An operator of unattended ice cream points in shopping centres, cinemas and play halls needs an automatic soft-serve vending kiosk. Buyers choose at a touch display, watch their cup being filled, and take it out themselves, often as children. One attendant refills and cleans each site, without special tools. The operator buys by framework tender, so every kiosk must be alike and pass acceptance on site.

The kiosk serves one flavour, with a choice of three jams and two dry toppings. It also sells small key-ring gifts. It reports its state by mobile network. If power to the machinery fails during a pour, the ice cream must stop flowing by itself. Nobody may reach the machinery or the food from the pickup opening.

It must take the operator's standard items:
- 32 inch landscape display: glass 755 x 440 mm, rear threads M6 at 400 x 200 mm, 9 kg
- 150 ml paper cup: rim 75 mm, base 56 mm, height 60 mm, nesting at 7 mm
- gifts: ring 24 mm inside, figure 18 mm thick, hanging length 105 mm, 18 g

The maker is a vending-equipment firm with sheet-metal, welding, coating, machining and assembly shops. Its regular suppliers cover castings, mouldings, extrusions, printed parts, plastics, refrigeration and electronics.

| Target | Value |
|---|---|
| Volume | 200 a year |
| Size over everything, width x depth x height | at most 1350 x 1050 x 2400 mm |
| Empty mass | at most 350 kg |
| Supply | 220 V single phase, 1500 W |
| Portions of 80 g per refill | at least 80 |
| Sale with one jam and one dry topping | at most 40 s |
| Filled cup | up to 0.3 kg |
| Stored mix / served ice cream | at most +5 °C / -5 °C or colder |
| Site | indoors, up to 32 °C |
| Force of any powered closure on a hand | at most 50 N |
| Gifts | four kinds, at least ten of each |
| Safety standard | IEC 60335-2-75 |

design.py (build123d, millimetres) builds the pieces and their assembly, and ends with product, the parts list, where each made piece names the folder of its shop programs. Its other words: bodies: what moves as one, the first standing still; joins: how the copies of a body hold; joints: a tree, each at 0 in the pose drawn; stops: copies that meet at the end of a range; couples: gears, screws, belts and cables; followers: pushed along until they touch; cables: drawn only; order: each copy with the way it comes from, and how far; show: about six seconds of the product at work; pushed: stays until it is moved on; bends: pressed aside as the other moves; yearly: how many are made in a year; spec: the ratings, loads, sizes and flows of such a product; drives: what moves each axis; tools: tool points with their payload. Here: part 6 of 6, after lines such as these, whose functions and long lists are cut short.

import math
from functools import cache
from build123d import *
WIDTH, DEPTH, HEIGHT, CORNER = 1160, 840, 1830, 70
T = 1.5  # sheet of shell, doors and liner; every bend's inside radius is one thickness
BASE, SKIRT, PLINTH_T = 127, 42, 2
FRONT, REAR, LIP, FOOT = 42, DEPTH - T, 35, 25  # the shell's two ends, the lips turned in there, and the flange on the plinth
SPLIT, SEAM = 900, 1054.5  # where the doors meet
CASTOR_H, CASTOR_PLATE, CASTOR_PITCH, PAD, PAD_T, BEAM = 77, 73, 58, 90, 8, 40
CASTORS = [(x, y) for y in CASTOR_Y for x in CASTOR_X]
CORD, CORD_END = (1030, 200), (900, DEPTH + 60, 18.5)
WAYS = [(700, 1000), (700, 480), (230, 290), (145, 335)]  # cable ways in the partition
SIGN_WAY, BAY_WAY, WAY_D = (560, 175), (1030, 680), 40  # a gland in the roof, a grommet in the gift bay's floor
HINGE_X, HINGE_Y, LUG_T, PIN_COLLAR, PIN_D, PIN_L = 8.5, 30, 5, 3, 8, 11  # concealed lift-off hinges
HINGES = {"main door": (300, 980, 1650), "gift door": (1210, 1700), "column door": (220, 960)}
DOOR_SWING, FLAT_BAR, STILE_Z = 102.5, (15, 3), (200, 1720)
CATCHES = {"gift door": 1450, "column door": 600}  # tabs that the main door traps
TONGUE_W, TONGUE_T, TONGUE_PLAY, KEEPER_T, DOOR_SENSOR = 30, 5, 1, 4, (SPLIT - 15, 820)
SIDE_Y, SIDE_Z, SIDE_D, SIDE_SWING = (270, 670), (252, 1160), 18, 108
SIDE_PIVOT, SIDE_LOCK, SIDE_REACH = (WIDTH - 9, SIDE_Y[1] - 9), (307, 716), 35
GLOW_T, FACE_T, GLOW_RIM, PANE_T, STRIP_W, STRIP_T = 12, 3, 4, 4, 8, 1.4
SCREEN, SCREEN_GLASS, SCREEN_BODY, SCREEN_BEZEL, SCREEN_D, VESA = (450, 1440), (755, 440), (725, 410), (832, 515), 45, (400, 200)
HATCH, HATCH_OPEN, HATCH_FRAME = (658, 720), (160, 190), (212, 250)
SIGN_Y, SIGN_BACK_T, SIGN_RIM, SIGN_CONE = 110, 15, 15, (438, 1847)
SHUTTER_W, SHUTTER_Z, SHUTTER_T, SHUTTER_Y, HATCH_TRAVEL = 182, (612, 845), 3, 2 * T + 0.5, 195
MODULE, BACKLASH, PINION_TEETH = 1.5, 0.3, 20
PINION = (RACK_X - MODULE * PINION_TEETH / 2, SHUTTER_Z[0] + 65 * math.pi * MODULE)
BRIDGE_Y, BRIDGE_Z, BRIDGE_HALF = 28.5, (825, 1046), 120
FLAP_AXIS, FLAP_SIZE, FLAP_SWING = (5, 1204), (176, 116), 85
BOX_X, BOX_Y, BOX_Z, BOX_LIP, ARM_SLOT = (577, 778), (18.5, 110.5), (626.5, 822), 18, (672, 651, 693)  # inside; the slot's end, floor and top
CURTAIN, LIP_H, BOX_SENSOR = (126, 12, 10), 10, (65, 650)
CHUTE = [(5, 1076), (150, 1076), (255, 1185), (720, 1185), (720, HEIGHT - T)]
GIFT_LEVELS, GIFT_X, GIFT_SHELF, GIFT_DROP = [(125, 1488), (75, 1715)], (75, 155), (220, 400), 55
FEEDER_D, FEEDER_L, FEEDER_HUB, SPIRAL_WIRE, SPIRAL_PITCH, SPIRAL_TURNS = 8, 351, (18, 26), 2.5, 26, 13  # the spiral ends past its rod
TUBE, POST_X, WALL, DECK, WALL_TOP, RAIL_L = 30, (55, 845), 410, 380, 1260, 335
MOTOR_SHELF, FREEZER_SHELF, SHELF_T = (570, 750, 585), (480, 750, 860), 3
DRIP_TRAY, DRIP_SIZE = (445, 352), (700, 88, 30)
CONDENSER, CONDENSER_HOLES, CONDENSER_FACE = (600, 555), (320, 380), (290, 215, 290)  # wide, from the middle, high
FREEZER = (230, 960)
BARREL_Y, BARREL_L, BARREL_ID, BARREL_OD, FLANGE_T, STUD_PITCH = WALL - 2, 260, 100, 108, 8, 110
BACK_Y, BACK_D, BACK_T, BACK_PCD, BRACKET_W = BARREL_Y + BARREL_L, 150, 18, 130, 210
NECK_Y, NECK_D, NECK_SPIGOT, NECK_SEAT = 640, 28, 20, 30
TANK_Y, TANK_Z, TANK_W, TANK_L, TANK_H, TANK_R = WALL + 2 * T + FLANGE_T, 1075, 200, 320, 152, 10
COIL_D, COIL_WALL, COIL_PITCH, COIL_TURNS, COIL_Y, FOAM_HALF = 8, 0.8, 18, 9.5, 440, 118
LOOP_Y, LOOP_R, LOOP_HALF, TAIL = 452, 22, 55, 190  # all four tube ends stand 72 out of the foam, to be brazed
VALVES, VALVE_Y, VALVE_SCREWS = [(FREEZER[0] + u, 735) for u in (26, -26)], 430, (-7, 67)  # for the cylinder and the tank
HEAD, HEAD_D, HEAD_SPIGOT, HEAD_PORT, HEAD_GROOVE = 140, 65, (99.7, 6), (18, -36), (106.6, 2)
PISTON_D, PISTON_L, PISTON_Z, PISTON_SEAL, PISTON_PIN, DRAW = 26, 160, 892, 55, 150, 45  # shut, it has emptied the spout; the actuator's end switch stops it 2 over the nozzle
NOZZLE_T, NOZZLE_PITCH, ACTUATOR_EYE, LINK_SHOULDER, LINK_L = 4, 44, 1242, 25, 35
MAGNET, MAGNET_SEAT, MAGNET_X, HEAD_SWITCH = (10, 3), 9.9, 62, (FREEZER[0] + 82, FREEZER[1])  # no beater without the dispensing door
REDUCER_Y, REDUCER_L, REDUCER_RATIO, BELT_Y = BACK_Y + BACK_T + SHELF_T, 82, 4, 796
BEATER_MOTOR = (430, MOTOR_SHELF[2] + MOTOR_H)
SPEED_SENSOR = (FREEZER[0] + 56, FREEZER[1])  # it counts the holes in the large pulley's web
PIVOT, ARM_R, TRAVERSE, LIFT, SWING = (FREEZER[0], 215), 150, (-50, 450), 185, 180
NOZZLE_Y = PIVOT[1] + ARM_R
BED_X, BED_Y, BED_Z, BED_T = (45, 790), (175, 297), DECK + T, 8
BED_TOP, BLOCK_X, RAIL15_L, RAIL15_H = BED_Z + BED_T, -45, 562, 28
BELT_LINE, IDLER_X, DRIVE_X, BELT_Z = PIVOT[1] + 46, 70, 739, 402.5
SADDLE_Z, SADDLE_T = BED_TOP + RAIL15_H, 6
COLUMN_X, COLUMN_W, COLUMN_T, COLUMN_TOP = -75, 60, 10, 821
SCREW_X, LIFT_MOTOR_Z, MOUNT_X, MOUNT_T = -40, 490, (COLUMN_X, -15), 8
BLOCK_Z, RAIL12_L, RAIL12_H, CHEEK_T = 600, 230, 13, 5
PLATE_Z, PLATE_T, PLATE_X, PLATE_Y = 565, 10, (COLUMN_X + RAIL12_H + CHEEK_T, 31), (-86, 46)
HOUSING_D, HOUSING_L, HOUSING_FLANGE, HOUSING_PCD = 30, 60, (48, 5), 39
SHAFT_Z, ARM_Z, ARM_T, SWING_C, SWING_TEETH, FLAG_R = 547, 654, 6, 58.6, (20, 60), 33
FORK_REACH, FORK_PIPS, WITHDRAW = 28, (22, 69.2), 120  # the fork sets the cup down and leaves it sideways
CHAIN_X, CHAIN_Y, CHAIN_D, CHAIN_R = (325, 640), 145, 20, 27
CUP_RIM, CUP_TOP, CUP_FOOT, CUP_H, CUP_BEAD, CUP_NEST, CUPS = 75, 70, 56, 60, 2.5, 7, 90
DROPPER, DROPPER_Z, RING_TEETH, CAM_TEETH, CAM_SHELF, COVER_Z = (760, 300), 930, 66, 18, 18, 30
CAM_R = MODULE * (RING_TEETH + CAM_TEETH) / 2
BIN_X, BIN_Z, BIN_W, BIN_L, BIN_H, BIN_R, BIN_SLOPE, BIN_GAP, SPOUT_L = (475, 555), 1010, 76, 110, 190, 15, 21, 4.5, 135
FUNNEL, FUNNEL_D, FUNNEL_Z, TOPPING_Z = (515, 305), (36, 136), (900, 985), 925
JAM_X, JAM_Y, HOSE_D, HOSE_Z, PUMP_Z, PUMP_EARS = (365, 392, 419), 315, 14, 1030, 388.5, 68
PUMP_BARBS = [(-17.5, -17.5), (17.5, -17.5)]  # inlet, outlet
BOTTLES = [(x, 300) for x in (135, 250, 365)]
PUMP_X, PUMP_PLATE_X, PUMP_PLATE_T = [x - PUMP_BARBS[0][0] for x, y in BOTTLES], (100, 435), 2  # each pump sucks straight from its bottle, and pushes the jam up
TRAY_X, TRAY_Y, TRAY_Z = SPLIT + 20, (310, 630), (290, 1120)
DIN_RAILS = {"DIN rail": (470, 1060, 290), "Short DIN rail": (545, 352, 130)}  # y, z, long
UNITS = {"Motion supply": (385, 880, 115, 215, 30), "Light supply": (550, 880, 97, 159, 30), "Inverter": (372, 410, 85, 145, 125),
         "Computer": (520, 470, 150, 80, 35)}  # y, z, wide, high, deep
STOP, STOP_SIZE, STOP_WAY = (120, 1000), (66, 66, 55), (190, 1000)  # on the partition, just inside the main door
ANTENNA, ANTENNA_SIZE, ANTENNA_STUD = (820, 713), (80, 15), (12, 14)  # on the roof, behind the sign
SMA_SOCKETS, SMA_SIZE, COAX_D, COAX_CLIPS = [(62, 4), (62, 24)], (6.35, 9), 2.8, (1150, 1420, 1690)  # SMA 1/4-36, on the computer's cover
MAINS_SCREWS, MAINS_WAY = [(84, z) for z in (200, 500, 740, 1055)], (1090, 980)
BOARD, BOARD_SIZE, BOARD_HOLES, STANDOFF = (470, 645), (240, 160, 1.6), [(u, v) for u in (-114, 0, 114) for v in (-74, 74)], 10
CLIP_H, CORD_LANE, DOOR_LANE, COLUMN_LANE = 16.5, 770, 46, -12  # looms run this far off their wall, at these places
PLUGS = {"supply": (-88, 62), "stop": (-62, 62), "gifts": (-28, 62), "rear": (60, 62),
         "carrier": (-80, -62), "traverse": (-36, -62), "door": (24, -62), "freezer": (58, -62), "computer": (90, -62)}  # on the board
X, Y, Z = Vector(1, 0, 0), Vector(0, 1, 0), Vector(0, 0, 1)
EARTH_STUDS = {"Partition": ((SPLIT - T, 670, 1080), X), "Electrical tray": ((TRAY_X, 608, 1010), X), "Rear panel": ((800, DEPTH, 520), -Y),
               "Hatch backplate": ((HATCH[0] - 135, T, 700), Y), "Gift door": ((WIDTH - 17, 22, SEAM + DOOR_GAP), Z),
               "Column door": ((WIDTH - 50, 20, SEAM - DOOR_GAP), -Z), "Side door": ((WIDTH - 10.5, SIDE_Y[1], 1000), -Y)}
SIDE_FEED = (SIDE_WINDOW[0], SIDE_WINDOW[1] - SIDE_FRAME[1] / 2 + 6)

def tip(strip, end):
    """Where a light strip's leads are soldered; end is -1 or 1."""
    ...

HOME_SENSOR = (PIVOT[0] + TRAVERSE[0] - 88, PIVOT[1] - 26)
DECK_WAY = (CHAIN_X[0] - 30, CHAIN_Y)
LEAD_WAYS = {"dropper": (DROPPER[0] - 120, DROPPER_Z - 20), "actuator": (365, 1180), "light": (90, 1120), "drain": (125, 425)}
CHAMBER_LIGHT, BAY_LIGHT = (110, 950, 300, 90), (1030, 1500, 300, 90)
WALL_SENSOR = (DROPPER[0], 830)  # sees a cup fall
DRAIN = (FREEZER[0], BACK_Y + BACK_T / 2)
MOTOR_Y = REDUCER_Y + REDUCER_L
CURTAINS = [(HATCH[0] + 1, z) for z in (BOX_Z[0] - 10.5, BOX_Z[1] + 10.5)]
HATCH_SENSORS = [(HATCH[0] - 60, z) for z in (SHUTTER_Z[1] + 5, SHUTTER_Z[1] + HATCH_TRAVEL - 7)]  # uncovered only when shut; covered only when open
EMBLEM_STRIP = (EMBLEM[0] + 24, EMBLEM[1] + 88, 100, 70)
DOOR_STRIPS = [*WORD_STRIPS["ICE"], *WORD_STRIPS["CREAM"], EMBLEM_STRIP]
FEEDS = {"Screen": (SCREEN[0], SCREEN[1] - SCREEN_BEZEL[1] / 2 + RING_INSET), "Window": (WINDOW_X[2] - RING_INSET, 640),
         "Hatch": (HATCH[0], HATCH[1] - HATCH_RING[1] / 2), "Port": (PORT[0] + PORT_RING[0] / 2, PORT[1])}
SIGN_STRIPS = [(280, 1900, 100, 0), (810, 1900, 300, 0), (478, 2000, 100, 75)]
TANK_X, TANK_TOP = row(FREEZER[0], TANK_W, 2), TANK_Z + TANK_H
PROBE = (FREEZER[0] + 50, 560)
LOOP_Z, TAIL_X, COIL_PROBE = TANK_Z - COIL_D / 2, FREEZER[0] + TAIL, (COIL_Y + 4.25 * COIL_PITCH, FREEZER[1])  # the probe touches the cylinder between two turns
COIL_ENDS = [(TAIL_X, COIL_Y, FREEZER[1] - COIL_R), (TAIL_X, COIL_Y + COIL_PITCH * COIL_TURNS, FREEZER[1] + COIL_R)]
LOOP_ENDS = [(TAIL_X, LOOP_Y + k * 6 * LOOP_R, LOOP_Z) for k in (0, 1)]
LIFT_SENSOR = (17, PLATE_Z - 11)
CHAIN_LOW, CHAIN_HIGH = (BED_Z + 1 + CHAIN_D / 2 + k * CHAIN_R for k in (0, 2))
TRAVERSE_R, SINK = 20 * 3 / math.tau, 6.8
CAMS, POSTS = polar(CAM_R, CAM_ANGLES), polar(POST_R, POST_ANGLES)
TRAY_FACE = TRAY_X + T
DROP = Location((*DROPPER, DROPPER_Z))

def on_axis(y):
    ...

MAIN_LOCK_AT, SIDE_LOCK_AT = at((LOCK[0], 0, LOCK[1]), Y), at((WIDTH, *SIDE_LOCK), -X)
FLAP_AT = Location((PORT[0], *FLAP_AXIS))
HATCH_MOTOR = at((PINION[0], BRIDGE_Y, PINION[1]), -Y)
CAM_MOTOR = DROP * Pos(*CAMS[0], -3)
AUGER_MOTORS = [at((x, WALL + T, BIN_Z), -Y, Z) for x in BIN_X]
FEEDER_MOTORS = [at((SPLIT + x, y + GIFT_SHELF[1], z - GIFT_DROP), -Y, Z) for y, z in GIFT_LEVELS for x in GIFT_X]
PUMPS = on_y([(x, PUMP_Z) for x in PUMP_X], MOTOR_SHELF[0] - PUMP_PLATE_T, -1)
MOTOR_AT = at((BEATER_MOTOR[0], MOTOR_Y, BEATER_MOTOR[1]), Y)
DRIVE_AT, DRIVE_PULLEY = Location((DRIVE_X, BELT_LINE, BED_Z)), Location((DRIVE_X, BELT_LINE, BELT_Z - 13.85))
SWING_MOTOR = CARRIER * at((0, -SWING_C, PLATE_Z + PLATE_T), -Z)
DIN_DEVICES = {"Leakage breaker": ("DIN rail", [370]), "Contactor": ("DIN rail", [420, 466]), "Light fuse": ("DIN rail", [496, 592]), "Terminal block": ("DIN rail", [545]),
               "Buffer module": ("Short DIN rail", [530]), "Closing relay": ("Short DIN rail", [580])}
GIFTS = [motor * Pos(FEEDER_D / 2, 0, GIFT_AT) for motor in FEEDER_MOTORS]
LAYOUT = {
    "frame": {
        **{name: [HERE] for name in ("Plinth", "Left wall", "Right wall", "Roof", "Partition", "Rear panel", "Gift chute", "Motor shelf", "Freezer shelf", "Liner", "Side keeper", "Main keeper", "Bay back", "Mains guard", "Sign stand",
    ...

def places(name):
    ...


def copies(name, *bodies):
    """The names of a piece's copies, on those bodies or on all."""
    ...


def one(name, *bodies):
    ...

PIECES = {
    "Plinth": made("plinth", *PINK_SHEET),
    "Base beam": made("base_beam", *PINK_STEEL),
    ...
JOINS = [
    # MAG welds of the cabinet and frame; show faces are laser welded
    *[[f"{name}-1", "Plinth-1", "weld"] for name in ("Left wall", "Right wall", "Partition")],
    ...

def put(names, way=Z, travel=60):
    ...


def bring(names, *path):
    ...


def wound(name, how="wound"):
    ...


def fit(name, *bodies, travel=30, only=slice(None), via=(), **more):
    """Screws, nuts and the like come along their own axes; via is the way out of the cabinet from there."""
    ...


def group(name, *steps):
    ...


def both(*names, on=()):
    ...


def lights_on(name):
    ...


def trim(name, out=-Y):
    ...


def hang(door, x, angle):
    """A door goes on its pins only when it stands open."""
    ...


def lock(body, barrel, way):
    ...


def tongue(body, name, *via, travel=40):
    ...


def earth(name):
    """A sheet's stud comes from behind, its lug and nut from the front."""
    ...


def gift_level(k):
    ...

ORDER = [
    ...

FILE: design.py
    *group("carrier", put("Traverse bed"), put(both("Traverse rail", "Traverse carriage"), Z, 20), fit("Traverse rail screw", only=slice(2, None)),
           fit("Traverse rail screw", only=slice(2), aside={"Traverse carriage-1": [100, 0, 0]}), fit("Buffer"),
           put("Idler plate", Z, 10), fit("Idler screw"), put(both("Idler", "Idler axle"), Z, 20), fit("Axle screw"), put("Home sensor", Z, 45), fit("Home sensor nut"),
           put("@column", Z, 40), fit("Saddle screw"), put(both("Lift rail", "Lift carriage"), X, 20), fit("Lift rail screw", only=slice(2, None)),
           fit("Lift rail screw", only=slice(2), aside={"Lift carriage-1": [0, 0, 100]}), fit("Stop spacer"), fit("Stop screw"), put("Lift cheek", X, 10), fit("Carriage screw"),
           put("Lift sensor", -X, 30), fit("Lift sensor nut"), put("@lift drive", X, 60), fit("Mount screw"),
           put("@lift head", Z, 295), fit("Cheek screw", travel=35), fit("Lead nut screw"), fit("Cable clip", "traverse"), put("Chain bracket", -X, 10), fit("Chain screw"),
           put(copies("Pipe grommet", "traverse"), -X, 10)),
    *bring("Drip tray", Z * 25, -Y * 450), *bring("@carrier", Z * 30, -Y * 450), *fit("Bed bolt", travel=55), *fit("Bed nut", travel=40),
    *group("traverse drive", put(both("Traverse motor", "Traverse motor shaft")), put("Traverse pulley", Z, 20), fit("Pulley set screw", "traverse drive", travel=10)), *put("@traverse drive", -Z, 70),
    *fit("Traverse motor screw", travel=70), *wound("Traverse belt"), *bring("Belt cover spacer", Z * 45, -Y * 350), *bring("Belt cover", Z * 20, -Y * 350), *fit("Belt cover screw", travel=50),
    # Dispensers
    *group("dropper", put("Dropper bracket"), put([one("Gear motor"), one("Gear motor shaft", "cup release")], -Z, 30), fit("Gear motor screw", only=slice(4), travel=12), put("Dropper base", Z, 40),
           put("Ring gear", Z, 40), put("Separator cam", Z, 40), put("Dropper cover", Z, 20), fit("Cover screw", travel=50), fit("Cover nut"), put("Cup tube", Z, 300), put("Cup stack", Z, 720)), *put("@dropper", -Y, 450), *fit("Dropper screw"),
    *[s for k in (1, 2) for s in bring([f"Gear motor-{k + 1}", one("Gear motor shaft", f"auger {k}")], Y * 30, Z * 250, Y * 450)], *fit("Auger motor screw"),
    *[s for k in (1, 2) for s in group(f"bin {k}", put([f"Bin trough-{k}"]), put([f"Bin back-{k}"], Y, 10), put([f"Bin front-{k}"], -Y, 10), put([f"Bin spout-{k}"], -Y, 10),
                                       put([f"Topping auger-{k}"], Y, 140)) + put(f"@bin {k}", -Y, 160)],
    *put("Bin lid", Z, 12), *fit("Bin screw", travel=150),
    *group("funnel", put("Topping bracket"), put("Funnel", Z, 40), fit("Jam nozzle")), *put("@funnel", -Y, 400), *fit("Bracket screw"),
    *put("Jam bottle", -Y, 400),
    # Side window, gift bay and sign
    *trim("Side", X), *group("sign face", put("Sign back"), put(both("Sign left light", "Sign cone light", "Sign right light"), -Y, 10)), *put("Sign stand"), *fit("Sign bolt"), *fit("Sign nut", travel=110), *fit("Sign gland"), *fit("Sign gland nut", travel=110),
    *put(lights_on("Sign stand") + lights_on("Gift chute") + lights_on("Liner"), -Y, 10), *put("@sign face", -Y, 30), *fit("Sign screw"), *bring("Side pane", -X * 50, -Y * 700),
    *fit("Pane screw", "frame", travel=60), *gift_level(0), *gift_level(1), *fit("Shelf screw", travel=20, via=[-Z * 45, -Y * 600]),
    # Electrics
    *group("electrics", put("Electrical tray"), put("Standoff", -X, 20), earth("Electrical tray"), put("Motion board", X, 10), fit("Board screw"), *[put(name, X, 10) for name in UNITS],
           put(both(*DIN_RAILS), X, 10), fit("Unit screw"), *[put(name, X, 20) for name in DIN_DEVICES]), *put("@electrics", X, 280), *fit("Tray screw"),
    *fit("Cord gland"), *fit("Gland nut", travel=900), *fit("Cable clip", "frame", only=slice(3), travel=40), *bring("Door sensor", Y * 15, -X * 60, -Y * 150), *fit("Door sensor nut"),
    *bring(both("Stop station", "Stop button"), -X * 50, -Y * 200), *fit("Stop station screw", travel=70),
    *fit("Antenna"), *fit("Antenna nut", travel=110, via=[Y * 200]), *fit("Cable clip", "frame", only=slice(3, None), travel=60, via=[Y * 200]),
    # Doors
    *group("side door", put("Side door"), earth("Side door"), lock("side door", ("Side lock", "Lock plug", "Keys"), X)), *put("@side door", X, 60), *put("Pivot washer", -X, 25),
    *fit("Pivot pin", only=slice(1), travel=13, via=[-X * 50, -Y * 750]), *fit("Pivot pin", only=slice(1, None), travel=13, via=[-X * 50, -Z * 150, -Y * 750]),
    *put("Pivot clip", -X, 50), *tongue("side lock", "Side tongue", -Y * 400),
    *group("mains guard", put("Mains guard"), put(["Lead grommet-6"], -Y, 10)), *put("@mains guard", -Y, 100), *fit("Mains guard screw", travel=100, via=[-Y * 150]),
    *put("Edge seal", -Y, 20), *put("Latch seal", -Y, 20), *put("Sill seal", Z, 10),
    *group("column door", put("Column door"), earth("Column door"), put(copies("Hinge lug", "column door"), Y, 50), put(copies("Door catch", "column door"), Y, 10)), *hang("column door", WIDTH - HINGE_X, 90),
    *group("flap", put(both("Flap hinge", "Flap leaf")), put("Gift flap", -Y, 10)),
    *group("gift door", put("Gift door"), earth("Gift door"), put("Gift door rim", Y, 50), put(copies("Hinge lug", "gift door"), Y, 50), put(copies("Door catch", "gift door"), Y, 10),
           trim("Port"), put("@flap", Y, 20), fit("Trim screw", "gift door"), put("Gift pane", Y, 20)), *hang("gift door", WIDTH - HINGE_X, 90),
    *group("pinion", put("Hatch pinion"), fit("Hub insert", "hatch pinion", travel=10)),
    *group("hatch drive", put("Hatch bridge"), put([one("Gear motor", "main door"), one("Gear motor shaft", "hatch pinion")], Y, 30), fit("Gear motor screw", "main door"), put("@pinion", -Y, 20),
           fit("Hub set screw", "hatch pinion", travel=10), put("Hatch sensor", Y, 30), fit("Hatch sensor nut")),
    *group("backplate", put("Hatch backplate"), put("Stud", -Y, 20), earth("Hatch backplate")),
    *group("shutter", put("Shutter"), put("Rack", Y, 10), fit("Rack screw"), put("Safety lip", Y, 10), put("Inner gate", Y, 10), fit("Gate screw")),
    *group("box", put("Delivery box"), put("Light curtain", -Y, 10), fit("Curtain screw"), put(["Photo sensor-2"], X, 50), fit("Photo sensor nut", "main door", travel=45)),
    *group("main door", put("Main door"), put("Main door rim", Y, 50), put(copies("Hinge lug", "main door"), Y, 50), put("Screen rail", Y, 10), put("Door stiffener", Y, 50), put("@backplate", Y, 10),
           *map(trim, ("Screen", "Window", "Hatch")), put(both("LED strip 50", "LED strip 100", on=["main door"]), -Y, 10),
           put(both("Short light block", "Long light block", "Emblem"), -Y, 20), fit("Block screw"), fit("Trim screw", "main door"),
           fit("Cable clip", "main door"), put("Window pane", Y, 10), fit("Pane screw", "main door"), put(both("Screen", "Screen glass"), -Y, 70), fit("Screen screw"),
           put("@shutter", Y, 30), bring(["Hatch guide-1"], Y * 30), bring(["Hatch guide-2"], Y * 30, Z * 60, Y * 100), fit("Guide screw"), fit("Stud nut", "main door", only=slice(2)),
           bring("@box", Y * 20, Z * 30, Y * 120), fit("Stud nut", "main door", only=slice(2, 4)), put("@hatch drive", Y, 120), fit("Stud nut", "main door", only=slice(4, None)),
           lock("main door", ("Main lock", "Lock handle"), -Y)),
    *bring("Cup", Z * 70, X * 100, -Y * 450), *hang("main door", HINGE_X, -90), *tongue("main lock", "Main tongue", -X * 60, Z * 730, Y * 850, travel=20),
    *group("rear panel", put("Rear panel"), fit("Insect screen", only=slice(2), travel=5), earth("Rear panel")), *put("@rear panel", Y), *fit("Rear screw"), *put("Mains plug"),
]

# ---------------------------------------------------------------- Cables, hoses and refrigerant lines

def cable(d, *legs, finish="black rubber"):
    """Runs through corners, each rounded; a body's name holds for the corners after it, and ROLL stands for a loop that rolls."""
    if ROLL in legs:
        k = legs.index(ROLL)
        return {"d": d, "finish": finish, "through": cable(d, *legs[:k])["through"] + cable(d, *legs[k + 1:])["through"]}
    body, stations, through = "frame", [], []
    for leg in legs:
        if isinstance(leg, str):
            body = leg
        else:
            stations.append((body, Vector(*leg)))
    for k, (body, here) in enumerate(stations):
        runs = [b[1] - a[1] for a, b in zip(stations[max(k - 1, 0):], stations[max(k, 1):k + 2])]
        setback = min(4 * d, *[0.48 * run.length for run in runs]) * (len(runs) - 1)
        for side, run in zip((-1, 1), runs):
            way = run.normalized()
            through.append([body, [round(v, 1) for v in here + way * (side * setback)], [round(v, 3) for v in way]])
    return {"d": d, "finish": finish, "through": through}


def loom(*members):
    """Cables of 4 mm side by side. A member is (start, shared corners, own corners...); its place in the bundle shifts the shared ones."""
    cables, n = [], math.ceil(math.sqrt(len(members)))
    for k, (start, shared, *own) in enumerate(members):
        shift = Vector(*[4.5 * (place - (n - 1) / 2) for place in (k // n, k % n, (k // n + k) % n)])
        first = [start, (shared[0][0] + shift.X, *start[1:])]
        cables.append(cable(4, *first, *[leg if isinstance(leg, str) else Vector(*leg) + shift for leg in shared], *own))
    return cables


def plug(name):
    return (TRAY_X + STANDOFF + 14, BOARD[0] + PLUGS[name][0], BOARD[1] + PLUGS[name][1])


def terminal(name, k=0):
    y, z, w, h, d = UNITS[name]
    return (TRAY_FACE + d - 9, y + 9.5 * k, z - h / 2 + 7)


def pole(name, k, u, side):
    rail, spots = DIN_DEVICES[name]
    return (TRAY_FACE + {"Leakage breaker": 50, "Terminal block": 24}.get(name, 42), spots[k] + u, DIN_RAILS[rail][1] + 32 * side)


def link(d, a, b, x, **more):
    """Between two terminals of the electrical bay, by the plane x."""
    return cable(d, a, (x, *a[1:]), (x, *b[1:]), b, **more)


def hop(a, b, *between, body="main door", y=0):
    """From light strip to light strip, behind the sheet that they stick on."""
    return cable(2.5, body, (a[0], y, a[1]), *[(u, y + 19, v) for u, v in (a, *between, b)], (b[0], y, b[1]))


def carried(x, y, z):
    return (PIVOT[0] + x, PIVOT[1] + y, z)


def lug(name, side=-Z):
    head, way = EARTH_STUDS[name]
    return tuple(Vector(*head) + way * (T + 1) + side * 4)


def barb(pump, k):
    return (pump * Pos(*PUMP_BARBS[k], 40)).position


def ahead(point, way, length):
    """The last two corners before a terminal that faces way."""
    return Vector(*point) + way * length, point


def antenna_lead(socket, shift):
    """From a socket of the computer, through the partition's upper grommet and up its saddles into the antenna's stud."""
    y, z, w, h, d = UNITS["Computer"]
    start, (x, lane) = (TRAY_FACE + d + SMA_SIZE[1], y + socket[0], z + socket[1]), ANTENNA
    bay, wall, through, top = LANE + 30 + shift, SPLIT - T - CLIP_H + shift, UPPER_WAY[1] + shift, HEIGHT - 70 + shift
    return cable(COAX_D, start, (bay, *start[1:]), (bay, lane, start[2] + 60), (bay, lane, through), (wall, lane, through), (wall, lane, top), (x + shift, lane, top),
                 (x + shift, lane, HEIGHT))


LANE, ROLL, EARTH, COPPER, HOSE = 990, "roll", {"finish": "#58b030 plastic"}, {"finish": "copper"}, {"finish": "#c8384a plastic"}
UPPER_WAY, MOTOR_WAY, LOWER_WAY, CARRIER_WAY = WAYS
LIGHTS, SCREEN_FUSE = (pole("Light fuse", k, 0, -1) for k in (0, 1))
RISER, UNDER_DECK = COLUMN_X - COLUMN_T - CLIP_H, 336  # looms pass over the jam bottles
LOW = [(LANE, LOWER_WAY[0], 583), (LANE, *LOWER_WAY)]
CHAIN = [(CHAIN_X[0] + 45, CHAIN_Y, CHAIN_LOW), ROLL, "traverse", carried(20, CHAIN_Y - PIVOT[1], CHAIN_HIGH)]
TO_CARRIER = [(LANE, CARRIER_WAY[0], 583), (LANE, *CARRIER_WAY), (DECK_WAY[0], *CARRIER_WAY), (*DECK_WAY, CHAIN_LOW), *CHAIN,
              carried(RISER - 10, CHAIN_Y - PIVOT[1], CHAIN_HIGH), carried(RISER, COLUMN_LANE, CHAIN_HIGH - 6), carried(RISER, COLUMN_LANE, 520)]
TO_LIFT = [*TO_CARRIER[:-1], carried(RISER, COLUMN_LANE, 780), carried(RISER, -70, 780), "lift", carried(-62, -70, 700)]
TO_DOOR = [*LOW, (560, *LOWER_WAY), (560, 100, LOWER_WAY[1]), (460, 100, UNDER_DECK), (130, 100, UNDER_DECK), "main door", (70, 18, UNDER_DECK)]
TO_HATCH = [*TO_DOOR, (DOOR_LANE, T + CLIP_H, 390), (DOOR_LANE, T + CLIP_H, 1100)]
TO_BOX = [*TO_DOOR, (130, 18, 360)]
PUMP_WAY = (MOTOR_WAY[0] - 7, MOTOR_WAY[1] + 7)
TO_PUMPS = [(LANE + 20, PUMP_WAY[0], 600), (LANE + 20, *PUMP_WAY), (640, *PUMP_WAY), (640, PUMP_WAY[0], 440)]
HIGH = [(LANE, UPPER_WAY[0], 740), (LANE, *UPPER_WAY), (620, *UPPER_WAY)]
BEHIND = [*HIGH, (620, 540, UPPER_WAY[1])]
TO_HEAD = [*BEHIND, (620, 540, 1180)]
TO_BAY = [(*BAY_WAY, 770), (*BAY_WAY, 1260)]
EARTH_BAR, (HEAD_X, HEAD_Z), DRAIN_WAY = pole("Terminal block", 0, 27, -1), LEAD_WAYS["actuator"], LEAD_WAYS["drain"]
WORD_FEEDS = [tip(strip, -1) for strip in DOOR_STRIPS[:-1]]
LIQUID, SUCTION = (CONDENSER[0] - 110, CONDENSER[1], BASE + 40), (CONDENSER[0] - 140, CONDENSER[1] - 100, BASE + 140)
VALVE_IN, VALVE_OUT = ([(x, VALVE_Y, z + v) for x, z in VALVES] for v in (-30, 70))

# Rails
#   220 V 7 A   plug, cord, leakage breaker, terminal block; from there both supplies and both contactors. Earth goes to studs on cabinet, tray, rear panel and all four doors.
#   220 V       contactor 1, inverter, beater motor (3.4 A); contactor 2, compressor and condenser fan (2.5 A).
#   24 V 14 A   motion supply, plug "supply", 10 A fuse. The motors' rail and the contactors' coils lie behind the stop button and the main door's switch in series, plug "stop".
#               The coil of contactor 1 also lies behind the dispensing door's magnetic switch. All sensors lie behind a 0.5 A fuse, and each switched output behind a resettable fuse of its own.
#   24 V 2 A    buffer module. When the motors' rail fails, the closing relay drops and puts the buffer on the draw actuator, which shuts the piston in 3 s.
#   12 V 12 A   light supply: computer and screen (4.6 A) behind one 6.3 A fuse, all light strips (4.4 A) behind the other.
# Drivers and inputs of the motion board, by plug
#   traverse    stepper driver A1, 1.5 A; home switch.
#   carrier     stepper drivers A2 (lift, 1.3 A) and A3 (swing, 1.2 A); lift and swing switches. The carrier moves only while the hatch reads shut.
#   door        bridge U2 for the hatch motor, limited to 0.3 A or 30 N; both hatch switches; the light curtain, which reopens the hatch.
#   rear        bridge U3 for the draw actuator; low-side switches for three pumps, two augers, the cup dropper and both solenoid valves, speed switch, mix level, and both temperatures.
#               The cylinder's valve holds it at -6 C, the tank's at +3 C; the compressor runs while either is open.
#   gifts       low-side switches that start the four feeders; each one's park switch ends its turn.
#   freezer     low-side switches for both contactors and the inverter's run input.
#   computer    RS-485. Its 4G and Wi-Fi leave the steel cabinet by two coaxial leads to the antenna on the roof.
CABLES = [
    cable(10, CORD_END, (CORD[0], *CORD_END[1:]), (CORD[0], CORD_END[1] + 10, CORD[1]), (CORD[0], CORD_LANE, CORD[1]),
          (WIDTH - T - CLIP_H, CORD_LANE, CORD[1]), (WIDTH - T - CLIP_H, CORD_LANE, 1092), (1095, 700, 1092), *ahead(pole("Leakage breaker", 0, -9, 1), X, 124)),
    link(6, pole("Leakage breaker", 0, -9, -1), pole("Terminal block", 0, -27, -1), 1060),
    *[link(6, pole("Terminal block", 0, u, 1), pole("Contactor", k, -9, 1), x) for k, u, x in ((0, -9, 1040), (1, -27, 1020))],
    *[link(6, pole("Terminal block", 0, u, -1), terminal(name, -3), x) for name, u, x in (("Motion supply", -9, 1010), ("Light supply", 9, 975))],
    link(6, pole("Contactor", 0, -9, -1), terminal("Inverter", -2), 1075),
    cable(8, *ahead(terminal("Inverter", 2), X, 50)[::-1], (1087, MOTOR_WAY[0] + 6, 345), (1087, MOTOR_WAY[0] + 6, MOTOR_WAY[1] + 6), (570, MOTOR_WAY[0] + 6, MOTOR_WAY[1] + 6), (570, 545, MOTOR_WAY[1] + 6),
          (570, 545, BEATER_MOTOR[1] + 90), *ahead((BEATER_MOTOR[0] + 49, MOTOR_Y - 81, BEATER_MOTOR[1] + 90), X, 90)),
    cable(7, *ahead(pole("Contactor", 1, -9, -1), X, 100)[::-1], (1064, MOTOR_WAY[0] - 6, 900), (1064, MOTOR_WAY[0] - 6, MOTOR_WAY[1] - 6), (800, MOTOR_WAY[0] - 6, MOTOR_WAY[1] - 6),
          (800, MOTOR_WAY[0] - 6, 222), *ahead((CONDENSER[0] + 140, CONDENSER[1] - 100, 222), X, 60)),
    link(3, pole("Terminal block", 0, 27, 1), lug("Partition"), 990, **EARTH), link(3, EARTH_BAR, lug("Electrical tray"), 990, **EARTH),
    cable(3, *ahead(EARTH_BAR, X, 130)[::-1], (1076, MOTOR_WAY[0] + 8, 1000), (1076, MOTOR_WAY[0] + 8, MOTOR_WAY[1] - 8), (790, MOTOR_WAY[0] + 8, MOTOR_WAY[1] - 8), (620, 790, 450),
          *ahead(lug("Rear panel"), -Y, 40), **EARTH),
    cable(3, *ahead(EARTH_BAR, X, 140)[::-1], (1110, 620, 900), "side door", *ahead(lug("Side door"), -Y, 35), **EARTH),
    cable(3, *ahead(EARTH_BAR, X, 150)[::-1], (1110, 130, 1000), (MAINS_WAY[0], 100, MAINS_WAY[1]), (MAINS_WAY[0], 12, MAINS_WAY[1]), "column door", *ahead(lug("Column door", X), -Z, 40), **EARTH),
    cable(3, *ahead(EARTH_BAR, X, 95)[::-1], (BAY_WAY[0] + 12, BAY_WAY[1] - 2, 1080), (BAY_WAY[0] + 12, BAY_WAY[1] - 2, 1220), (1120, 620, 1220), (1120, 160, 1220), (1090, 90, 1228),
          "gift door", (1090, 12, 1228), (1125, 12, 1206), (1125, 12, 1140), *ahead(lug("Gift door", Y), Z, 45), **EARTH),
    *[link(4, terminal("Light supply", 2 + k), pole("Light fuse", k, 0, 1), 1030 + 20 * k) for k in (0, 1)],
    link(6, terminal("Motion supply", 2), plug("supply"), 1000), link(4, SCREEN_FUSE, terminal("Computer", 3), 1045), link(4, plug("computer"), terminal("Computer", -1), 975),
    *[antenna_lead(socket, shift) for socket, shift in zip(SMA_SOCKETS, (2, -2))],
    link(4, plug("freezer"), terminal("Inverter"), 1062), link(4, plug("rear"), pole("Closing relay", 0, 0, 1), 1052),
    link(4, terminal("Motion supply", 3), pole("Buffer module", 0, -27, 1), 1025), link(4, pole("Buffer module", 0, 9, -1), pole("Closing relay", 0, 0, -1), 995),
    cable(5, *ahead(plug("stop"), X, 80)[::-1], (1025, *STOP_WAY), (SPLIT - 30, *STOP_WAY), (SPLIT - 30, STOP[0] + STOP_SIZE[0] / 2, STOP[1])),
    cable(5, (DOOR_SENSOR[0], STOP[0] + 15, STOP[1] - STOP_SIZE[1] / 2), *ahead((DOOR_SENSOR[0], FRONT + T + 45, DOOR_SENSOR[1]), Y, 46.5)),
    *[link(3, plug("freezer"), pole("Contactor", k, 9, -1), 1015 + 18 * k) for k in (0, 1)],
    cable(CHAIN_D, (CHAIN_X[0] + 10, CHAIN_Y, CHAIN_LOW), *CHAIN, carried(COLUMN_X - COLUMN_T + 2, CHAIN_Y - PIVOT[1], CHAIN_HIGH)),
    *loom((plug("carrier"), TO_CARRIER, carried(RISER, -48, 520), carried(SCREW_X, -48, 480), *ahead(carried(SCREW_X, -24.7, LIFT_MOTOR_Z - 44), -Y, 24)),
          (plug("carrier"), TO_CARRIER, carried(COLUMN_X - 53, LIFT_SENSOR[0], 520), *ahead(carried(COLUMN_X - 28, *LIFT_SENSOR), -X, 25)),
          (plug("carrier"), TO_LIFT, *ahead(carried(-24.7, -SWING_C, PLATE_Z + 45), -X, 30)),
          (plug("carrier"), TO_LIFT, carried(-52, -24, 640), carried(-52, FLAG_R - 2, 640), carried(-50, FLAG_R - 2, 608), *ahead(carried(0, FLAG_R, SHAFT_Z + 41.5), Z, 20))),
    *loom((plug("traverse"), [*LOW, (DRIVE_X + 50, *LOWER_WAY)], *ahead((DRIVE_X, BELT_LINE - 31.7, BED_Z - 52), -Y, 35)),
          (plug("traverse"), [*LOW, (520, *LOWER_WAY)], (450, HOME_SENSOR[1], UNDER_DECK), *ahead((*HOME_SENSOR, SADDLE_Z - 41.5), -Z, 40)),
          (plug("door"), [*TO_HATCH, (500, 18, 1100)], (500, BRIDGE_Y + 16.5, 1000), *ahead((PINION[0] - 95, BRIDGE_Y + 16.5, PINION[1]), -X, 60)),
          *[(plug("door"), [*TO_HATCH, (480, 18, 1100)], (500, 72, 1100), *ahead((x, SHUTTER_Y + 44, z), Y, 24)) for x, z in HATCH_SENSORS],
          *[(plug("door"), way, *ahead((x - 20, BOX_Y[0] - CURTAIN[2] / 2, z + side * CURTAIN[1] / 2), Z * side, 250)) for (x, z), side, way in zip(CURTAINS, (-1, 1), (TO_BOX, TO_HATCH))],
          (plug("door"), TO_BOX, (840, 18, 360), (840, 18, 560), *ahead((BOX_X[1] + 36, *BOX_SENSOR), X, 26)),
          (terminal("Computer", 1), TO_HATCH, (60, 75, 1200), *ahead((130, SCREEN_D, 1290), Y, 30)),
          (SCREEN_FUSE, TO_HATCH, (70, 75, 1180), *ahead((160, SCREEN_D, 1270), Y, 30)),
          (LIGHTS, TO_DOOR, (60, 25, 310), *ahead((WORD_FEEDS[0][0], 0, WORD_FEEDS[0][1]), Y, 25)),
          (pole("Terminal block", 0, 9, 1), TO_BOX, (520, 18, 360), *ahead(lug("Hatch backplate"), Y, 16))),

    *loom(*[(plug("rear"), TO_PUMPS, (x, PUMP_WAY[0], 440), *ahead((x, MOTOR_SHELF[0] + 66, PUMP_Z), Y, 57)) for x in PUMP_X]),
    *loom(*[(plug("rear"), BEHIND, (x, 500, 880), *ahead((x, WALL + T + 16.5, BIN_Z - 95), -Z, 35)) for x in BIN_X],
          (plug("rear"), BEHIND, (LEAD_WAYS["dropper"][0], 470, LEAD_WAYS["dropper"][1]), *ahead((DROPPER[0] - 95, DROPPER[1] + CAM_R, LEAD_WAYS["dropper"][1]), -X, 25)),
          (pole("Closing relay", 0, 0, 1), TO_HEAD, (HEAD_X, 480, HEAD_Z + 2.3), (HEAD_X, NOZZLE_Y, HEAD_Z + 2.3), *ahead((FREEZER[0] + 46, NOZZLE_Y, ACTUATOR_EYE - 27), X, 30)),
          (pole("Contactor", 0, 9, -1), TO_HEAD, (HEAD_X, 480, HEAD_Z - 2.3), (HEAD_X, WALL - 30, HEAD_Z - 2.3), *ahead((HEAD_SWITCH[0], WALL - 8, HEAD_SWITCH[1] + 9.5), Z, 120)),
          (plug("rear"), BEHIND, (WALL_SENSOR[0], WALL + 58, 900), *ahead((WALL_SENSOR[0], WALL + 36, WALL_SENSOR[1]), Y, 22)),
          (plug("rear"), [*BEHIND, (620, 540, 1300)], *ahead((*PROBE, TANK_TOP + 12), Z, 40)),
          (plug("rear"), BEHIND, *ahead((FREEZER[0] + BARREL_OD / 2 + 70, *COIL_PROBE), X, 40)),
          *[(plug("rear"), [*BEHIND, (600, 465, 960), (600, 465, 780)], *ahead((x, VALVE_Y + 48, z + 11), Y, 25 + 10 * k)) for k, (x, z) in enumerate(VALVES)],
          (plug("rear"), HIGH, *ahead((SPEED_SENSOR[0], BELT_Y - 46, SPEED_SENSOR[1]), -Y, 28)),
          (LIGHTS, [*BEHIND, (620, 540, 1330)], (90, 450, 1330), (90, 450, 1120), (90, WALL - 20, 1120), *ahead((CHAMBER_LIGHT[0], WALL - STRIP_T, tip(CHAMBER_LIGHT, 1)[1]), -Y, 19)),
          (LIGHTS, [*BEHIND, (620, 540, 1760)], (*SIGN_WAY, 1760), (*SIGN_WAY, 1890), *ahead((SIGN_STRIPS[2][0], SIGN_Y, SIGN_STRIPS[2][1]), Y, 26))),
    *[hop(SIGN_STRIPS[2][:2], strip[:2], body="frame", y=SIGN_Y) for strip in SIGN_STRIPS[:2]],
    *loom(*[(plug("gifts"), TO_BAY if z < 1600 else [*TO_BAY[:1], (*BAY_WAY, 1525)], *ahead((SPLIT + x, y + GIFT_SHELF[1] + 16.5, z - GIFT_DROP - 95), -Z, 40)) for y, z in GIFT_LEVELS for x in GIFT_X],
          (LIGHTS, TO_BAY, *ahead((BAY_LIGHT[0], CHUTE[3][0] - T - STRIP_T, tip(BAY_LIGHT, -1)[1]), -Y, 18)), (LIGHTS, TO_BAY, *ahead((WIDTH, *SIDE_FEED), -X, 26)),
          (LIGHTS, TO_BAY, (1135, 640, 1240), (1135, 160, 1240), (1090, 90, 1240), "gift door", (1100, 19, 1232), (FEEDS["Port"][0], 19, 1196), *ahead((FEEDS["Port"][0], 0, FEEDS["Port"][1]), Y, 19))),
    *[hop(a, b) for a, b in zip(WORD_FEEDS, WORD_FEEDS[1:])], hop(WORD_FEEDS[-1], FEEDS["Hatch"], (HATCH[0], 330)), hop(WORD_FEEDS[-2], FEEDS["Window"]),
    hop(FEEDS["Window"], tip(EMBLEM_STRIP, -1), (FEEDS["Window"][0], 880)), hop(tip(EMBLEM_STRIP, -1), FEEDS["Screen"]),
    # Jam, in silicone hose 10 x 14: 0.45 m from the bottle's floor to the pump, then under pressure to the nozzle
    *[cable(HOSE_D, (*bottle, BASE + 6), (*bottle, 280), (*bottle, barb(pump, 0).Z), barb(pump, 0), **HOSE) for bottle, pump in zip(BOTTLES, PUMPS)],
    *[cable(HOSE_D, *ahead(barb(pump, 1), -Y, 90)[::-1], (barb(pump, 1).X, 440, 470), (x, 468, top), (x, 468, HOSE_Z), (x, JAM_Y, HOSE_Z), (x, JAM_Y, TOPPING_Z + 18), **HOSE)
      for pump, x, top in zip(PUMPS, JAM_X, (640, 600, 570))],
    # What passes the beater's seal runs into the drip tray, where it is seen
    cable(10, (*DRAIN, FREEZER[1] - BACK_D / 2 - 17), (*DRAIN, 770), (DRAIN_WAY[0], 520, 640), (DRAIN_WAY[0], 455, DRAIN_WAY[1]), (DRAIN_WAY[0], DRIP_TRAY[1] + 15, DRAIN_WAY[1]), finish="white plastic"),
    # Refrigerant: the liquid line forks to the two solenoid valves; cylinder and tank each have their own expansion valve, and the regulator keeps the tank's loop at -4 C
    cable(6, *ahead(LIQUID, -Y, 45)[::-1], (445, LIQUID[1] - 45, LIQUID[2]), (445, LIQUID[1] - 45, 660), (445, VALVE_Y, 660), *ahead(VALVE_IN[1], -Z, 45), **COPPER),
    cable(6, (VALVES[0][0] + 45, VALVE_Y, 660), *ahead(VALVE_IN[0], -Z, 45), **COPPER),
    cable(6, *ahead(VALVE_OUT[0], Z, 40)[::-1], (TAIL_X + 40, VALVE_Y, VALVE_OUT[0][2] + 40), *ahead(COIL_ENDS[0], X, 40), **COPPER),
    cable(6, *ahead(VALVE_OUT[1], Z, 57)[::-1], (TAIL_X + 40, LOOP_Y, VALVE_OUT[1][2] + 57), *ahead(LOOP_ENDS[0], X, 40), **COPPER),
    cable(COIL_D, *ahead(COIL_ENDS[1], X, 95)[::-1], (TAIL_X + 95, 465, COIL_ENDS[1][2]), (TAIL_X + 95, 465, 450), (SUCTION[0] - 55, SUCTION[1], 325), *ahead(SUCTION, -X, 55), **COPPER),
    cable(COIL_D, *ahead((TAIL_X + 80, *LOOP_ENDS[1][1:]), X, 50)[::-1], (TAIL_X + 130, LOOP_ENDS[1][1], COIL_ENDS[1][2]), (TAIL_X + 95, 540, COIL_ENDS[1][2]), **COPPER),
]


def hinge(name, on, point, axis, span=None, **more):
    return {"name": name, "type": "hinge", "on": on, "moves": name, "at": list(point), "axis": list(axis), **({"range": list(span)} if span else {}), **more}


def slide(name, on, point, axis, span, **more):
    return {"name": name, "type": "slide", "on": on, "moves": name, "at": list(point), "axis": list(axis), "range": list(span), **more}


def spindle(name, on, place):
    return hinge(name, on, place.position, place.z_axis.direction)


def drive(joint, fixed, moving, rated, peak, speed, **more):
    return {"joint": joint, "by": [fixed, moving], "rated": rated, "peak": peak, "speed": speed, **more}


OPEN = {"main lock": 90, "main door": 90}
SET_DOWN = BOX_Z[0] + CUP_H - CUP_BEAD - ARM_Z - ARM_T  # the lift at which the cup stands on the box's floor
CUP_WAY = Vector(-WITHDRAW, 0, SET_DOWN)
JOINTS = [
    slide("traverse", "frame", (PIVOT[0] + BLOCK_X, PIVOT[1], SADDLE_Z), X, TRAVERSE), spindle("traverse drive", "frame", DRIVE_PULLEY), spindle("idler", "frame", places("Idler")[0]),
    slide("lift", "traverse", (PIVOT[0] + COLUMN_X + RAIL12_H, PIVOT[1], BLOCK_Z), Z, (0, LIFT)), spindle("lift screw", "traverse", places("Lead screw")[0]),
    hinge("swing", "lift", (*PIVOT, PLATE_Z + HOUSING_L / 2), -Z, (0, SWING)), spindle("swing drive", "lift", SWING_MOTOR),
    slide("draw", "frame", (FREEZER[0], NOZZLE_Y, FREEZER[1]), Z, (0, DRAW)),
    slide("cup", "swing", places("Cup")[0].position, CUP_WAY.normalized(), (0, CUP_WAY.length), comes_out=True, lifts_off=True),
    *[slide(f"gift {k}", "frame", place.position, -Y, (-SPIRAL_PITCH, SPIRAL_PITCH), comes_out=True) for k, place in enumerate(GIFTS, 1)],
    spindle("beater", "frame", on_axis(REDUCER_Y)), spindle("reducer input", "frame", on_axis(MOTOR_Y)), spindle("beater rotor", "frame", MOTOR_AT), spindle("condenser fan", "frame", places("Condenser fan")[0]),
    spindle("cup release", "frame", CAM_MOTOR), spindle("ring gear", "frame", DROP * Pos(0, 0, 9)), *[spindle(f"cam {k + 1}", "frame", DROP * Pos(*CAMS[k], 9)) for k in (1, 2)],
    *[spindle(f"{name} {k}", "frame", place) for name, spots in (("auger", AUGER_MOTORS), ("pump", PUMPS), ("feeder", FEEDER_MOTORS)) for k, place in enumerate(spots, 1)],
    hinge("main door", "frame", (HINGE_X, HINGE_Y, HINGES["main door"][1]), -Z, (0, DOOR_SWING), after={"main lock": 90}),
    hinge("main lock", "main door", MAIN_LOCK_AT.position, Y, (0, 90), holds_by=["Main lock-1", "Lock handle-1"]),
    slide("hatch", "main door", (HATCH[0], SHUTTER_Y, HATCH[1]), Z, (0, HATCH_TRAVEL)), spindle("hatch pinion", "main door", HATCH_MOTOR),
    *[hinge(door, "frame", (WIDTH - HINGE_X, HINGE_Y, HINGES[door][0]), Z, (0, DOOR_SWING), after=OPEN) for door in CATCHES],
    hinge("gift flap", "gift door", FLAP_AT.position, X, (0, FLAP_SWING), holds_by="hand"),
    hinge("side door", "frame", (*SIDE_PIVOT, SIDE_LOCK[1]), Z, (0, SIDE_SWING), after={"side lock": 90}),
    hinge("side lock", "side door", SIDE_LOCK_AT.position, -X, (0, 90), holds_by=["Side lock-1", "Lock plug-1"]),
    *[hinge(f"castor {k}", "frame", (*c, CASTOR_H - 8), Z) for k, c in enumerate(CASTORS, 1)], *[spindle(f"castor wheel {k}", f"castor {k}", place) for k, place in enumerate(places("Castor wheel"), 1)],
]

COUPLES = [
    {"follows": "traverse drive", "drive": "traverse", "ratio": math.degrees(1 / TRAVERSE_R), "between": ["Traverse pulley-1", "Belt clamp-1"], "belt": "Traverse belt-1"},
    {"follows": "idler", "drive": "traverse drive", "between": ["Idler-1", "Traverse pulley-1"], "belt": "Traverse belt-1"},
    {"follows": "lift screw", "drive": "lift", "ratio": -180, "between": ["Lead screw-1", "Lead nut-1"], "unit": True},
    {"follows": "swing drive", "drive": "swing", "between": ["Small swing pulley-1", "Large swing pulley-1"], "belt": "Swing belt-1"},
    {"follows": "reducer input", "drive": "beater", "ratio": REDUCER_RATIO, "between": ["Reducer input-1", "Reducer output-1"], "unit": True},
    {"follows": "beater rotor", "drive": "reducer input", "between": ["Small V-pulley-1", "Large V-pulley-1"], "belt": "V-belt-1"},
    {"follows": "hatch pinion", "drive": "hatch", "ratio": math.degrees(2 / (MODULE * PINION_TEETH)), "between": ["Hatch pinion-1", "Rack-1"]},
    {"follows": "ring gear", "drive": "cup release", "ratio": -CAM_TEETH / RING_TEETH, "between": ["Ring gear-1", "Separator cam-1"]},
    *[{"follows": f"cam {k}", "drive": "ring gear", "ratio": -RING_TEETH / CAM_TEETH, "between": [f"Separator cam-{k}", "Ring gear-1"]} for k in (2, 3)],
]

DRIVES = [
    drive("traverse", "Traverse motor-1", "Traverse motor shaft-1", 60, 100, 200),
    drive("lift", "Lift motor-1", "Lead screw-1", 120, 260, 30, brake=True),
    drive("swing", "Swing motor-1", "Swing motor shaft-1", 0.9, 1.2, 90),
    drive("draw", "Actuator-1", "Actuator rod-1", 400, 400, 15, brake=True),
    drive("beater", "Beater motor-1", "Beater motor shaft-1", 37, 55, 1050),
    drive("hatch", one("Gear motor", "main door"), one("Gear motor shaft", "hatch pinion"), 30, 30, 94, brake=True),  # its driver limits the force
    drive("cup release", "Gear motor-1", one("Gear motor shaft", "cup release"), 1, 2, 360),
    *[drive(f"auger {k}", f"Gear motor-{k + 1}", one("Gear motor shaft", f"auger {k}"), 1, 2, 360) for k in (1, 2)],
    *[drive(f"pump {k}", f"Jam pump-{k}", f"Pump rotor-{k}", 0.3, 0.5, 600) for k in (1, 2, 3)],
    *[drive(f"feeder {k}", f"Feeder motor-{k}", f"Feeder motor shaft-{k}", 1.8, 3, 180) for k in (1, 2, 3, 4)],
]


def under(x, y):
    """Traverse and swing that bring the cup's centre to a place."""
    angle = math.acos((y - PIVOT[1]) / ARM_R)
    return {"traverse": round(x - ARM_R * math.sin(angle) - PIVOT[0], 1), "swing": round(math.degrees(angle), 1)}


AT_HATCH = under(HATCH[0], PIVOT[1] - ARM_R)
SHOW = [
    {"light": True, "seconds": 0.3},
    {"move": {**under(*DROPPER), "lift": 140}, "seconds": 0.8}, {"move": {"cup release": 360}, "seconds": 0.4},
    {"move": {**under(FREEZER[0], NOZZLE_Y), "lift": LIFT}, "seconds": 0.8}, {"move": {"draw": DRAW, "beater": 180}, "seconds": 0.3},
    {"move": {"lift": 125, "beater": 900, "condenser fan": -1800}, "seconds": 0.7}, {"move": {"draw": 0, "beater": 1080}, "seconds": 0.3},
    {"move": {**under(JAM_X[1], JAM_Y), "pump 2": 360}, "seconds": 0.5}, {"move": {**under(*FUNNEL), "auger 1": -360}, "seconds": 0.5},
    {"move": {"swing": SWING, "lift": SET_DOWN + 6}, "seconds": 0.6}, {"move": AT_HATCH, "seconds": 0.6}, {"move": {"lift": SET_DOWN}, "seconds": 0.2},
    {"move": {"traverse": AT_HATCH["traverse"] - WITHDRAW, "lift": 0, "cup": CUP_WAY.length}, "seconds": 0.5},
    {"move": {"hatch": HATCH_TRAVEL, "feeder 1": -360}, "seconds": 1},
]

product = {
    "name": "Soft-serve ice cream vending kiosk",
    "yearly": 200,
    "pieces": PIECES,
    "bodies": {body: [copy for name in parts for copy in copies(name, body)] for body, parts in LAYOUT.items()},
    "joins": JOINS,
    "joints": JOINTS,
    "couples": COUPLES,
    "followers": [{"joint": f"gift {k}", "between": [f"Key ring-{k}", f"Feeder spiral-{k}"], "pushed": True} for k in (1, 2, 3, 4)],
    "bends": [*[["Edge seal-1", copy] for copy in ("Main door rim-1", *copies("Hinge lug", "main door"))], ["Latch seal-1", "Door stiffener-1"], ["Sill seal-1", "Main door-1"]],
    "stops": [{"joint": "traverse", "at": end, "between": ["Traverse carriage-1", f"Buffer-{k}"]} for k, end in enumerate(TRAVERSE, 1)]
    + [{"joint": "lift", "at": end, "between": ["Lift carriage-1", f"Stop screw-{k}"]} for k, end in enumerate((0, LIFT), 1)]
    + [{"joint": "hatch", "at": end, "between": ["Shutter-1", "Hatch guide-1"]} for end in (0, HATCH_TRAVEL)],
    "drives": DRIVES,
    "tools": [{"on": "Cup arm-1", "at": [PIVOT[0], NOZZLE_Y, ARM_Z + ARM_T], "payload_kg": 0.3}],
    "cables": CABLES,
    "order": ORDER,
    "show": SHOW,
    "spec": {"size": [1210, 940, 2180], "grams": 280000, "volts": 220, "watts": 1500,
             "flows": [{"of": "ice cream mix", "bar": 0.5, "in": [FREEZER[0], NECK_Y, TANK_Z - 10], "out": [FREEZER[0], NOZZLE_Y, FREEZER[1] - HEAD / 2 - NOZZLE_T / 2],
                        "open": {"draw": DRAW}, "shut": {"draw": 0}, "bore": 10}]},
}
